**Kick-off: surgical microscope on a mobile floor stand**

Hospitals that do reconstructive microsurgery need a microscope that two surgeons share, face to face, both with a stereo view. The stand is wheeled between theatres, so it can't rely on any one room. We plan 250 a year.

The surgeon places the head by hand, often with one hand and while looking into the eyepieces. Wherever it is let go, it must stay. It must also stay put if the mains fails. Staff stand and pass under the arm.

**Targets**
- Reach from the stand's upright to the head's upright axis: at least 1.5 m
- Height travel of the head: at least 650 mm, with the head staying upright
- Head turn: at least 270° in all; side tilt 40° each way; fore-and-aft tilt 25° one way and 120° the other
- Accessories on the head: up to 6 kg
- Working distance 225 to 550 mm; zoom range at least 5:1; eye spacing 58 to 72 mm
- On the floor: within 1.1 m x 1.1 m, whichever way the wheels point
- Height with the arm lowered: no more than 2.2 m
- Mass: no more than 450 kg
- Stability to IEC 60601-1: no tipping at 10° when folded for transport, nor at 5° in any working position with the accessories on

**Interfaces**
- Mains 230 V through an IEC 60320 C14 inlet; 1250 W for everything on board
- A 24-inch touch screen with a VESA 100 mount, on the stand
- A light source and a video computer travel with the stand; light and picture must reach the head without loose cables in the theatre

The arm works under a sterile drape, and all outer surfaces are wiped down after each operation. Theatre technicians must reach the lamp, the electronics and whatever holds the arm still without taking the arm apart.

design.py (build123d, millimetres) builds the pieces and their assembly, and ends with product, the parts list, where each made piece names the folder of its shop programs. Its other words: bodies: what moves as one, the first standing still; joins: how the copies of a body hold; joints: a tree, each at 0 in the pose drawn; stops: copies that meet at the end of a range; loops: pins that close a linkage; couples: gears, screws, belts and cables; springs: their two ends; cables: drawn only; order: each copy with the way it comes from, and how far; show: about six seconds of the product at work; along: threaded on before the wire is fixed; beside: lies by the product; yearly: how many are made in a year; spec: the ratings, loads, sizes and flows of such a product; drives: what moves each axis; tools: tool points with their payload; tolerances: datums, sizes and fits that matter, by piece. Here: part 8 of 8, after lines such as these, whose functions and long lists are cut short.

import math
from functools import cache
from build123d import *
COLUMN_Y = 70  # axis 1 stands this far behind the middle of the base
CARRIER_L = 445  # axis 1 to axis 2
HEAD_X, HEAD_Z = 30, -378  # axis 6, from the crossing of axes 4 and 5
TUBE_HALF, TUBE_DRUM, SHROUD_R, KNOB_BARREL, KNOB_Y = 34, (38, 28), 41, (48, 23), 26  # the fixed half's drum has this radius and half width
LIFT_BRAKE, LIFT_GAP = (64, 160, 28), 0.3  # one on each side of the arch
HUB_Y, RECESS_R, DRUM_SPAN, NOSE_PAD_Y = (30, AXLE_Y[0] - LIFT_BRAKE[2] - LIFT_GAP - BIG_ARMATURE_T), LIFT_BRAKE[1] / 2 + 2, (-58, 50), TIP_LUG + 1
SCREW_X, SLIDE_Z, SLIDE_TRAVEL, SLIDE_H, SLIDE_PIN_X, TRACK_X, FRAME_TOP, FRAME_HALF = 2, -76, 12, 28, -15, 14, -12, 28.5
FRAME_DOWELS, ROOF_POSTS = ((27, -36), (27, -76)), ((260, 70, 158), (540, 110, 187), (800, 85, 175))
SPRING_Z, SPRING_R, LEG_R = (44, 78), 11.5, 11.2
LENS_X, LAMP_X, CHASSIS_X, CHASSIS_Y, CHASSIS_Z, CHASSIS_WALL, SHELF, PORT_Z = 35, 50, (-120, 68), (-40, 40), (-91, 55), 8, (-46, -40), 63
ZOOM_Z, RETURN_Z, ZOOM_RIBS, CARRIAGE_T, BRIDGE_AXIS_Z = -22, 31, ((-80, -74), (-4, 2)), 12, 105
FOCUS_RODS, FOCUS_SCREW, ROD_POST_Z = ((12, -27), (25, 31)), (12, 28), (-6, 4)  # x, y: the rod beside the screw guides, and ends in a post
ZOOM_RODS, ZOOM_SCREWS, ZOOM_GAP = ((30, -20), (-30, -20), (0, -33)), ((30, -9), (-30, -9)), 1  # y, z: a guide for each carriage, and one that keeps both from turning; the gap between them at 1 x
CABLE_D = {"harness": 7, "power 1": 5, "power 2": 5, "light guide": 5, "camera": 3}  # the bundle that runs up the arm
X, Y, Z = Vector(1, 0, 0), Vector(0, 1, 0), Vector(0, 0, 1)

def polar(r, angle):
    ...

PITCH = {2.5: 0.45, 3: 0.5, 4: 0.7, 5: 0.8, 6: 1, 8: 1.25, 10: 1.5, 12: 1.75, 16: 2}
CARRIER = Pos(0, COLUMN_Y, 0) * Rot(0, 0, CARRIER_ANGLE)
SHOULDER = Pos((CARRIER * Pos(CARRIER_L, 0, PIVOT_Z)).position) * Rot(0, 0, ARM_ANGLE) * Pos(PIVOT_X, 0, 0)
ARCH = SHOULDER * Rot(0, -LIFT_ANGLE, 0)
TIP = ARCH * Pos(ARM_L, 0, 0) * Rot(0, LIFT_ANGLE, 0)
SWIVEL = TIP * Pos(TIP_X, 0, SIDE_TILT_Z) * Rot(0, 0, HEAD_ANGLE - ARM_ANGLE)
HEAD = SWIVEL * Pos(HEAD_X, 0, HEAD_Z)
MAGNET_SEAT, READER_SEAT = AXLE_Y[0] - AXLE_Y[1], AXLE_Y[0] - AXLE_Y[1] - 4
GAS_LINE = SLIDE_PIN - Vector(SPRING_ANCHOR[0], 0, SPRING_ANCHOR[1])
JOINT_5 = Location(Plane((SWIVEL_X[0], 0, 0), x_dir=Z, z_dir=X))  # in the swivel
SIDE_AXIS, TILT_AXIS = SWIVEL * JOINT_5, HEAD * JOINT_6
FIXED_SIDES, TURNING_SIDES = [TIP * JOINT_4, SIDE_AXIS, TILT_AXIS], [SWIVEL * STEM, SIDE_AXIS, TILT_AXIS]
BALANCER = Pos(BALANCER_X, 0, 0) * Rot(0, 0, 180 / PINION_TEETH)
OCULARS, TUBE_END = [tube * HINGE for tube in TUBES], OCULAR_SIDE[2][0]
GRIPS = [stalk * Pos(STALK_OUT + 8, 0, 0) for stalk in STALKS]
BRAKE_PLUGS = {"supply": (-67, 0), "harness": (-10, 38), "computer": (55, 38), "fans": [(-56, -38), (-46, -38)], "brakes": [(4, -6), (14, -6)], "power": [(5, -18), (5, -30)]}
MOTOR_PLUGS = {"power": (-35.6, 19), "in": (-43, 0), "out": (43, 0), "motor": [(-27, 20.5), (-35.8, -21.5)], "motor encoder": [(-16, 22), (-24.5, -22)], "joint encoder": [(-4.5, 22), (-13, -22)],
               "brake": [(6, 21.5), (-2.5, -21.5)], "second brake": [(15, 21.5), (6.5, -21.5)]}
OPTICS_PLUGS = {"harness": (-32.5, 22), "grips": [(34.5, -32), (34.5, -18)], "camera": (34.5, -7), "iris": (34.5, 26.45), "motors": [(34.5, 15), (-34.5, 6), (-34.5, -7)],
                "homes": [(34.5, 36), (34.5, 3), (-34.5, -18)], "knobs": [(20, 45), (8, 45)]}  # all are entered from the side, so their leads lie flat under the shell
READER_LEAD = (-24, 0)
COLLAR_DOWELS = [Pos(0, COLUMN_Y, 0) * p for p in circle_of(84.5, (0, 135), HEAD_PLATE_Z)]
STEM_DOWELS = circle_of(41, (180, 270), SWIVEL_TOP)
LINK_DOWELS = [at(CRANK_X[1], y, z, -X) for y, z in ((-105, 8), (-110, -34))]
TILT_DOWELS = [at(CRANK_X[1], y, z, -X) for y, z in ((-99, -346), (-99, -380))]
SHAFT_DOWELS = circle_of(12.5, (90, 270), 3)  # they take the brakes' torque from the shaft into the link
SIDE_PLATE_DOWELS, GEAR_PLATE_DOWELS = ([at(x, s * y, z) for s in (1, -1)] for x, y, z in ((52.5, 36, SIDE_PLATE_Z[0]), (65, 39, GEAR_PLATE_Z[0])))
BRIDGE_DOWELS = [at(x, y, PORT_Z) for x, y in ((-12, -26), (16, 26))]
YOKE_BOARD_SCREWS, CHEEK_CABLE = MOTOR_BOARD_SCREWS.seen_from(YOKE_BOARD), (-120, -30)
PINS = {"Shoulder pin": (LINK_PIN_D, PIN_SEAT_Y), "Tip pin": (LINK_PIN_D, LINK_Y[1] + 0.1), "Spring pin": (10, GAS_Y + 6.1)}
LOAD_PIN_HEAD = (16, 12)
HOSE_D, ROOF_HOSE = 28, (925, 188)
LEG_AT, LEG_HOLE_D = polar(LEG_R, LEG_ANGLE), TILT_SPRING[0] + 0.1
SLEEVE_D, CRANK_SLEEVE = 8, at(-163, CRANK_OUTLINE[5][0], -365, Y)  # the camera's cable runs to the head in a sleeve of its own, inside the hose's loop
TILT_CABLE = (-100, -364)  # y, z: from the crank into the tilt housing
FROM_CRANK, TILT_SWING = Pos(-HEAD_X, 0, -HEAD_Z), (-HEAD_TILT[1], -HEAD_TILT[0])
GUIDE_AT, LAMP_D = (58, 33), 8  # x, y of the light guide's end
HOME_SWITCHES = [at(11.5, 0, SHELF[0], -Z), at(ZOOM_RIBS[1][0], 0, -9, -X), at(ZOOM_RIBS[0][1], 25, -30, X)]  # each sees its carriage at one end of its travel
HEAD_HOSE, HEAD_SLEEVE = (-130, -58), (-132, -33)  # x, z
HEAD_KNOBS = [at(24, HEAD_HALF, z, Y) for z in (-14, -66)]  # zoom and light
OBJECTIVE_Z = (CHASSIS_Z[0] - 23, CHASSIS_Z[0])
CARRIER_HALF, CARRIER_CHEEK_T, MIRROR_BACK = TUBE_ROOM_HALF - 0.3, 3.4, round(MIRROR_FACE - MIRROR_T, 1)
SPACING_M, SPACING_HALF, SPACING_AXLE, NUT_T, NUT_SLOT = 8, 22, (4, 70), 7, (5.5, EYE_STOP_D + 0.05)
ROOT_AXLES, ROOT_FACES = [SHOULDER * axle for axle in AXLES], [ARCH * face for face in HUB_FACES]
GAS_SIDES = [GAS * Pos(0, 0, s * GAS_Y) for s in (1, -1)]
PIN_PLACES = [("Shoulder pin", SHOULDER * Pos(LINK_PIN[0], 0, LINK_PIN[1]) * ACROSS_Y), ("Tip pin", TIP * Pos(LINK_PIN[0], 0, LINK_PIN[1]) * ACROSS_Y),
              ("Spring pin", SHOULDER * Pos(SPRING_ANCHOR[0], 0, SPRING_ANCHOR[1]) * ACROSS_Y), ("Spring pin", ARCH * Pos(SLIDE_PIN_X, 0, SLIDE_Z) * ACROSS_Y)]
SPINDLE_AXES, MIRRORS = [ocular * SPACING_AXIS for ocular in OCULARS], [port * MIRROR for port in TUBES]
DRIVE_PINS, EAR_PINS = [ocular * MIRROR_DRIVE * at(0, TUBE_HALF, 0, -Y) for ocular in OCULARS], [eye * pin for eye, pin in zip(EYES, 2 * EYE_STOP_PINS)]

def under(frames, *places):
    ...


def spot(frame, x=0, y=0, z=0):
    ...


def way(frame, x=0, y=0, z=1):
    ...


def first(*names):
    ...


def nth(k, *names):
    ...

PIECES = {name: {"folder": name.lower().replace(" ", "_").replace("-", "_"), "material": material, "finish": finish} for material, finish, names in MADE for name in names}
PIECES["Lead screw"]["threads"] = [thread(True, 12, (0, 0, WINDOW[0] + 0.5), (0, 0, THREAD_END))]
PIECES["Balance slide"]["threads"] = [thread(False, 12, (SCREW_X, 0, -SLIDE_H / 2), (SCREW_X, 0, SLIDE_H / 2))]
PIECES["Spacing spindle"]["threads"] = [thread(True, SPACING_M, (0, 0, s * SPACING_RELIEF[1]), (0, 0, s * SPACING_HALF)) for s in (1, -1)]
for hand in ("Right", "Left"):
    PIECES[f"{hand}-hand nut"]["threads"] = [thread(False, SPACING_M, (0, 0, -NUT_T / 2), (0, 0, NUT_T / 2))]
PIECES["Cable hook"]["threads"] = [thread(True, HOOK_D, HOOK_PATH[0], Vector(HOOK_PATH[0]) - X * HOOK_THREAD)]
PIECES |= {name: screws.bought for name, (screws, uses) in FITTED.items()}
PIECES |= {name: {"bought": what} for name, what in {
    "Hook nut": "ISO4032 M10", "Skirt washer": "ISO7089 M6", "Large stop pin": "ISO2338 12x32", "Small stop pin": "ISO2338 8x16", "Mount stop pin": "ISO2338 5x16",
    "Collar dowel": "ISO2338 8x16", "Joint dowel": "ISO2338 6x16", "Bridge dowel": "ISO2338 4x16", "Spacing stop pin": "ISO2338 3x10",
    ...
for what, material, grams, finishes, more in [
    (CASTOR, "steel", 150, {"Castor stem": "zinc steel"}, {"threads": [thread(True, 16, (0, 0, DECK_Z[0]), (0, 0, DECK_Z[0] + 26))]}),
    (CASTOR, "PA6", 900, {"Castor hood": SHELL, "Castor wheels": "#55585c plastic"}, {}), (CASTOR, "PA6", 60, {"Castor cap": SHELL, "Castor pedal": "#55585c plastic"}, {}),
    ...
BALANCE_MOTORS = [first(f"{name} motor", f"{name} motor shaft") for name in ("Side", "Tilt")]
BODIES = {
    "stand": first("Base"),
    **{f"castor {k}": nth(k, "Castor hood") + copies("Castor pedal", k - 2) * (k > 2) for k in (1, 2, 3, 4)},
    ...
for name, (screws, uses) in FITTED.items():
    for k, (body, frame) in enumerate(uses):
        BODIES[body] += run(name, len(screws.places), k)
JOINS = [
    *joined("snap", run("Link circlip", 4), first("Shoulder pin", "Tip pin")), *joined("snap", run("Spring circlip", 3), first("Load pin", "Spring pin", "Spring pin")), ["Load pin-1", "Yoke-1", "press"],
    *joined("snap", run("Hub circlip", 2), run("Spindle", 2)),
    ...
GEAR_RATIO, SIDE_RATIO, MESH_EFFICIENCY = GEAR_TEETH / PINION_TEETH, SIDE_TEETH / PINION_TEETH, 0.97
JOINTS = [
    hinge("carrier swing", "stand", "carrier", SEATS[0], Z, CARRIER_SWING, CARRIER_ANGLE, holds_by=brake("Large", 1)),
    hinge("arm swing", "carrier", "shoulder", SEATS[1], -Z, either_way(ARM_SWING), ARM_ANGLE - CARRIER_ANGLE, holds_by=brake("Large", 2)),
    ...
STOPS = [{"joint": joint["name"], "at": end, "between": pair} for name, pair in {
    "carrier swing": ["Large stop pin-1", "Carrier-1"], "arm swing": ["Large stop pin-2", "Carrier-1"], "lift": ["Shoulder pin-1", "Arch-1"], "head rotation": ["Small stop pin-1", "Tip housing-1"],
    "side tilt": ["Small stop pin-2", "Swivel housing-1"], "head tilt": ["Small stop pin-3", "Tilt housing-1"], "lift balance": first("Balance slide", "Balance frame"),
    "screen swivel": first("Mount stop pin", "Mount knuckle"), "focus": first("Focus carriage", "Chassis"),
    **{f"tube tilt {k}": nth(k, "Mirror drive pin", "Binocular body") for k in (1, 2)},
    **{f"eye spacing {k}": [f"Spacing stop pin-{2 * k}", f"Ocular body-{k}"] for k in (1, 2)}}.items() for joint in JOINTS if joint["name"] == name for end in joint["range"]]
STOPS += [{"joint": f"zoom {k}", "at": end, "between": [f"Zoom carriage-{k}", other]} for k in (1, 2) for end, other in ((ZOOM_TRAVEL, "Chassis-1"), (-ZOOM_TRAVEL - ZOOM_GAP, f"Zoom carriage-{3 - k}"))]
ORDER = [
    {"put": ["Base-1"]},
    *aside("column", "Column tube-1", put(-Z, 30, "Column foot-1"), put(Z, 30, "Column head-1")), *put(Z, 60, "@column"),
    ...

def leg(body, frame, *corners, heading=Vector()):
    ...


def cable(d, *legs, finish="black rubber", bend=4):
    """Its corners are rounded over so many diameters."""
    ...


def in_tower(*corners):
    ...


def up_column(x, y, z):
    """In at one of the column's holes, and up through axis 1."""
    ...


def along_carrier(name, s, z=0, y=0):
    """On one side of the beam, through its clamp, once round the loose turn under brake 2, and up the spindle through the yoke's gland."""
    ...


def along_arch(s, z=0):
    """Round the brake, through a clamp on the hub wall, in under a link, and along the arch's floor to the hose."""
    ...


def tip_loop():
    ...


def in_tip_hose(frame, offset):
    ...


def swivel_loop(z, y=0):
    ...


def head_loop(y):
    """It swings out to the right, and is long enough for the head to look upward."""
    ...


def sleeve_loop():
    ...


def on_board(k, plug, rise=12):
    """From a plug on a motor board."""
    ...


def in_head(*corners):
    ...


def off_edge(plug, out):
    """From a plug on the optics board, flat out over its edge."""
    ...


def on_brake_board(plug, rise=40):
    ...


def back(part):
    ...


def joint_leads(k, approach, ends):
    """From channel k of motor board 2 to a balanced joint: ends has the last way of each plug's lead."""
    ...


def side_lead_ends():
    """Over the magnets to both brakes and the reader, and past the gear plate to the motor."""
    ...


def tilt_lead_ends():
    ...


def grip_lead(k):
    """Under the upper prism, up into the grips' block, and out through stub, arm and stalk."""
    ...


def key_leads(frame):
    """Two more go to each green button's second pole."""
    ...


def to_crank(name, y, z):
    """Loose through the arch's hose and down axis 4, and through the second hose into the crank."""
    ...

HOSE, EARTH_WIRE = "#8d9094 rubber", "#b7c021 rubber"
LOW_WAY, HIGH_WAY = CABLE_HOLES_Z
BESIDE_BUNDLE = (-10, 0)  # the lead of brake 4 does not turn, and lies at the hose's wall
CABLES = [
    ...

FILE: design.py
    cable(3, on_brake_board(BRAKE_PLUGS["brakes"][1], 76), up_column(2.5, 0, LOW_WAY - 7.5), leg("carrier", CARRIER, (90, -78, 1512), (340, -78, 1495), (CARRIER_L - 48, -48, 1495))),
    cable(CABLE_D["harness"], on_brake_board(BRAKE_PLUGS["harness"], 90), up_column(0, 6, LOW_WAY + 5.5), along_carrier("harness", 1, 3),
          leg("shoulder", SHOULDER, (-190, -44, -104), (-290, -44, -104)), back(on_board(0, MOTOR_PLUGS["in"], 28))),
    cable(CABLE_D["power 1"], on_brake_board(BRAKE_PLUGS["power"][0], 82), up_column(-6.5, 3, LOW_WAY - 2), along_carrier("power 1", 1, -3, -3),
          leg("shoulder", SHOULDER, (-190, -44, -112), (-300, -44, -112)), back(on_board(0, MOTOR_PLUGS["power"], 28))),
    cable(CABLE_D["power 2"], on_brake_board(BRAKE_PLUGS["power"][1], 82), up_column(6.5, 3, LOW_WAY - 2), along_carrier("power 2", 1, -3, 3),
          leg("shoulder", SHOULDER, (-135, -52, -98)), along_arch(-1, 7), to_crank("power 2", -4, 4), leg("crank", SWIVEL, (-150, -150, -40)), back(on_board(1, MOTOR_PLUGS["power"], 32))),
    cable(CABLE_D["harness"], on_board(0, MOTOR_PLUGS["out"], 26), leg("shoulder", SHOULDER, (-140, -52, -50)), along_arch(-1), to_crank("harness", -4, -5),
          leg("crank", SWIVEL, (-146, -136, -30)), back(on_board(1, MOTOR_PLUGS["in"], 28))),
    cable(6, on_board(1, MOTOR_PLUGS["out"], 26), leg("crank", SWIVEL, (-146, -245, -215), (-143, -136, -360), (-143, -100, -360)), head_loop(5), in_head((-108, 5, HEAD_HOSE[1]), (-102, 50, -61)),
          back(off_edge(OPTICS_PLUGS["harness"], 30))),
    cable(CABLE_D["light guide"], in_tower((-60, -80, 1080), (-60, -80, HIGH_WAY)), up_column(0, -6, HIGH_WAY), along_carrier("light guide", -1, -3),
          leg("shoulder", SHOULDER, (-125, 52, -92)), along_arch(1), to_crank("light guide", 5, 5),
          leg("crank", SWIVEL, (-158, -140, -30), (-158, -256, -210), (-150, -140, -370), (-143, -100, -370)), head_loop(-5),
          in_head((-104, -4, HEAD_HOSE[1]), (-8, 62, -76), (*GUIDE_AT, -76), (*GUIDE_AT, SHELF[1] + 12)), finish="#3a6ea5 rubber", bend=8),

    cable(CABLE_D["camera"], in_tower((-120, -22, 820), (-120, 20, 820), (-120, 20, 1140), (-120, -40, 1140)), up_column(-6, -5, HIGH_WAY + 6), along_carrier("camera", -1, 3),
          leg("shoulder", SHOULDER, (-129, 52, -88)), along_arch(1, 6), to_crank("camera", 5, -4), leg("crank", SWIVEL, (-162, -140, -30), (-162, -256, -210), (-163, -140, -365)),
          sleeve_loop(), in_head((-110, 0, HEAD_SLEEVE[1]), (-100, 20, -52), (-84, 43, -58), (-50, 43, -56), (-30, 43, 7), (-30, 24, 7), (-30, 24, RETURN_Z - 14))),
    cable(3, on_board(0, MOTOR_PLUGS["brake"][0], 20), leg("shoulder", SHOULDER, (-225, -45, -118), (-200, 66, -118), (-110, 66, -10), (-LIFT_BRAKE[1] / 2, 66, 0))),
    cable(3, on_board(0, MOTOR_PLUGS["second brake"][0], 16), leg("shoulder", SHOULDER, (-200, -62, -84), (-110, -66, -10), (-LIFT_BRAKE[1] / 2, -66, 0))),
    cable(3, on_board(0, MOTOR_PLUGS["joint encoder"][0], 16), leg("shoulder", PIN_PLACES[2][1], *[(0, 0, PINS["Spring pin"][1] + LOAD_PIN_HEAD[1] + out) for out in (20, 0)])),
    cable(3, on_board(0, MOTOR_PLUGS["joint encoder"][1], 16), leg("shoulder", SHOULDER, *[(CHEEK_CABLE[0], y, CHEEK_CABLE[1]) for y in (-58, -102.5)]), leg("shoulder", ROOT_AXLES[1], (*READER_LEAD, 12.5), (*READER_LEAD, READER_SEAT))),
    *[cable(d, on_board(0, MOTOR_PLUGS[name][1], 28), leg("shoulder", SHOULDER, (-225, -42, z - 28), (-160, 0, z - 42)), leg("arch", ARCH, (-50, 0, 30 + z), (SCREW_X - 17.8, 0, 60 + 3 * z)))
      for name, d, z in (("motor", 3.5, 0), ("motor encoder", 2.5, 4))],
    cable(3, on_board(0, MOTOR_PLUGS["brake"][1], 20), leg("shoulder", SHOULDER, (-146, -52, -40)), along_arch(-1, 12), in_tip_hose(TIP, BESIDE_BUNDLE), leg("tip", FIXED_SIDES[0], (*BESIDE_BUNDLE, 56), (-18, 0, 52))),
    *joint_leads(1, lambda j: [leg("crank", SWIVEL, (-138 + 2 * j, -128, -30), (-137, -96, 36 + 2 * j)), back(swivel_loop(2.5 * j - 5, -6)), leg("swivel", SWIVEL, (16, 51, 33 + 2.5 * j))], side_lead_ends()),
    *joint_leads(2, lambda j: [leg("crank", SWIVEL, (-134, -236, -220), (-134, TILT_CABLE[0] + polar(3.5, 72 * j)[0], TILT_CABLE[1] + polar(3.5, 72 * j)[1])),
                               leg("crank", HEAD, (-100, TILT_CABLE[0] + polar(3.5, 72 * j)[0], TILT_CABLE[1] - HEAD_Z + polar(3.5, 72 * j)[1]), (-92, -146 - 3 * j, -28))], tilt_lead_ends()),
    cable(2.5, off_edge(OPTICS_PLUGS["motors"][0], 16), in_head((*FOCUS_SCREW, -12), (*FOCUS_SCREW, SHELF[0] + 22))),
    *[cable(2.5, off_edge(plug, 38), in_head((-112, *screw), (ZOOM_RIBS[0][1] - 22, *screw))) for plug, screw in zip(OPTICS_PLUGS["motors"][1:], ZOOM_SCREWS)],
    *[cable(2.6, off_edge(plug, out), in_head(*by), leg("head", HEAD * switch, (0, 0, -33), (0, 0, -22.2)))
      for plug, switch, (out, by) in zip(OPTICS_PLUGS["homes"], HOME_SWITCHES, ((16, [(20, 42, -11), (18, 14, -11)]), (30, [(35, 40, -9), (35, 10, -9)]), (42, [(-116, 25, -20)])))],
    *[cable(2.5, off_edge(plug, 14), in_head((14, 48, -58)), leg("head", HEAD * knob, (0, 0, -17), (0, 0, -7))) for plug, knob in zip(OPTICS_PLUGS["knobs"], HEAD_KNOBS)],
    cable(2.5, off_edge(OPTICS_PLUGS["iris"], 40), in_head((54, 50, -18), (54, CHASSIS_Y[1] - 1, -18))),
    cable(2.5, off_edge(OPTICS_PLUGS["camera"], 16), in_head((12, 43, -4), (-40, 43, 7), (-40, 24, 7), (-40, 24, RETURN_Z - 14))), grip_lead(0), grip_lead(1),
    *key_leads(GRIPS[0]), *key_leads(GRIPS[1]),
    cable(HOSE_D, tip_loop(), finish=HOSE),
    cable(24, leg("swivel", SWIVEL, (22, 54, 38)), swivel_loop(0), leg("crank", SWIVEL, (-143, -72, 32.6)), finish=HOSE),
    cable(24, leg("crank", SWIVEL, (-143, -74, -365)), head_loop(0), leg("head", HEAD, (-124, 0, HEAD_HOSE[1])), finish=HOSE), cable(SLEEVE_D, sleeve_loop()),
]
# Standing, with the castors trailing inward: folded for transport it tips at 20 degrees, and with the arm right out, the head tilted outward and 6 kg on it at 5.2 (IEC 60601-1 asks 10 and 5).
# The drawings hold each pair of dowel holes to a close position: (diameter, the zone's diameter, a place within each hole).
IN_SEAT, IN_HOLE = Pos(0, 0, -3), Pos(0, 0, 3)
DOWELLED = {"Column head": (8, 0.065, under(COLLAR_DOWELS, IN_SEAT)), "Collar": (8, 0.04, under(under([Pos(0, -COLUMN_Y, 0)], *COLLAR_DOWELS), IN_HOLE)),
            "Arch": (10, 0.02, [Pos(x, y, z) for x, z in FRAME_DOWELS for y in (-sum(HUB_Y) / 2, sum(HUB_Y) / 2)]), "Balance frame": (10, 0.02, [Pos(x, 0, z) for x, z in FRAME_DOWELS]),
            "Swivel housing": (6, 0.05, under(STEM_DOWELS + under([JOINT_5], *SIDE_PLATE_DOWELS, *GEAR_PLATE_DOWELS), IN_SEAT)), "Stem": (6, 0.05, under(STEM_DOWELS, IN_HOLE)),
            "Side plate": (6, 0.05, under(SIDE_PLATE_DOWELS, IN_HOLE)), "Gear plate": (6, 0.05, under(GEAR_PLATE_DOWELS, IN_HOLE)), "Side shaft": (6, 0.05, under(SHAFT_DOWELS, IN_HOLE)),
            "Swivel link": (6, 0.05, under(LINK_DOWELS + under([JOINT_5], *SHAFT_DOWELS), IN_SEAT)), "Crank": (6, 0.05, under(LINK_DOWELS + TILT_DOWELS, IN_HOLE)),
            "Tilt housing": (6, 0.05, under(under([FROM_CRANK], *TILT_DOWELS), IN_SEAT)), "Chassis": (4, 0.05, under(BRIDGE_DOWELS, IN_SEAT)), "Bridge": (4, 0.05, under(BRIDGE_DOWELS, IN_HOLE))}
TOLERANCES = {name: {"features": [{"at": [round(v, 3) for v in place.position], "d": d, "position": zone} for place in places]} for name, (d, zone, places) in DOWELLED.items()}

product = {
    "name": "Surgical microscope on a floor stand",
    "yearly": 250,  # an estimate
    "pieces": PIECES, "bodies": BODIES, "joins": JOINS, "joints": JOINTS, "stops": STOPS, "tolerances": TOLERANCES,
    "loops": [{"between": ["links", "tip"], "at": spot(PIN_PLACES[1][1]), "axis": way(TIP, *Y)},
              *[{"between": [f"gas rod {k}", "lift slide"], "at": spot(frame, GAS_LINE.length), "axis": way(ARCH, *Y)} for k, frame in enumerate(GAS_SIDES, 1)],
              *[{"between": [f"mirror {k}", f"ocular {k}"], "type": "slot", "at": spot(pin, z=TUBE_HALF - CARRIER_HALF + 1.5), "axis": way(pin), "along": way(MIRRORS[k - 1], *X)} for k, pin in enumerate(DRIVE_PINS, 1)],
              *[{"between": [f"{'left' if k % 2 else 'right'} nut {(k + 1) // 2}", f"eyepiece {k}"], "type": "slot", "at": spot(pin, z=1.5), "axis": way(pin), "along": way(OCULARS[(k - 1) // 2])}
                for k, pin in enumerate(EAR_PINS, 1)]],
    "couples": [{"follows": "lift screw", "drive": "lift balance", "ratio": -360 / PITCH[12], "between": first("Lead screw", "Balance slide")},
                {"follows": "focus screw", "drive": "focus", "ratio": -360 / PITCH[3], "between": first("Focus screw", "Focus carriage")},
                *[{"follows": f"zoom screw {k}", "drive": f"zoom {k}", "ratio": s * 360 / PITCH[3], "between": nth(k, "Zoom screw", "Zoom carriage")} for k, s in ((1, -1), (2, 1))],
                *[{"follows": f"spacing knob {k}", "drive": f"eye spacing {k}", "ratio": -360 / PITCH[SPACING_M], "between": nth(k, "Spacing spindle", "Right-hand nut")} for k in (1, 2)],
                *[{"follows": f"left nut {k}", "drive": f"spacing knob {k}", "ratio": PITCH[SPACING_M] / 360, "between": nth(k, "Left-hand nut", "Spacing spindle"), "left": True} for k in (1, 2)],
                {"follows": "side pinion", "drive": "side tilt", "ratio": -SIDE_RATIO, "between": first("Side pinion", "Side gear")},
                {"follows": "tilt pinion", "drive": "head tilt", "ratio": GEAR_RATIO, "between": first("Pinion", "Joint gear")}],
    "springs": [{"copy": "Tilt spring-1", "from": ["tilt pinion", spot(TILT_AXIS * BALANCER, *LEG_AT, SPRING_Z[0] - 5)], "to": ["tilt driver", spot(TILT_AXIS * BALANCER, *LEG_AT, SPRING_Z[1] + 5)]}],
    "drives": [{"joint": "lift balance", "by": first("Lift motor", "Lift motor shaft"), "rated": 2500, "peak": 3000, "speed": 1.75},
               {"joint": "side tilt", "by": BALANCE_MOTORS[0], "rated": round(22 * SIDE_RATIO * MESH_EFFICIENCY), "peak": round(28 * SIDE_RATIO * MESH_EFFICIENCY), "speed": round(180 / SIDE_RATIO), "brake": True},
               {"joint": "tilt balance", "by": BALANCE_MOTORS[1], "rated": 4, "peak": 6, "speed": 360},
               {"joint": "focus", "by": ["Lens motor-1", "Focus screw-1"], "rated": 30, "peak": 60, "speed": 3},
               *[{"joint": f"zoom {k}", "by": [f"Lens motor-{k + 1}", f"Zoom screw-{k}"], "rated": 30, "peak": 60, "speed": 3} for k in (1, 2)]],
    "tools": [{"on": "Chassis-1", "at": spot(HEAD, LENS_X, 0, OBJECTIVE_Z[0]), "payload_kg": 6}],
    "cables": CABLES, "order": ORDER, "beside": first("Foot panel"),
    "show": [{"move": {"carrier swing": -25, "arm swing": 20, "lift": -26, "lift balance": 0}, "seconds": 2},
             {"move": {"head rotation": 50, "side tilt": 15, "head tilt": -25, "tilt balance": -88, "tube tilt 1": -8, "tube tilt 2": 25, "lift balance": 0}, "seconds": 1.5},
             {"move": {"focus": 10, "zoom 1": -8.5, "zoom 2": 20.8, "lift balance": 8}, "seconds": 1},
             {"move": {name: 0 for name in ("carrier swing", "arm swing", "lift", "head rotation", "side tilt", "head tilt", "lift balance", "tilt balance", "tube tilt 1", "tube tilt 2")}, "seconds": 2}],
    "spec": {"grams": 350000, "volts": 230, "watts": 1250, "mates": [["Mount bracket-1", "VESA 100"]]},  # the mass is an estimate
}
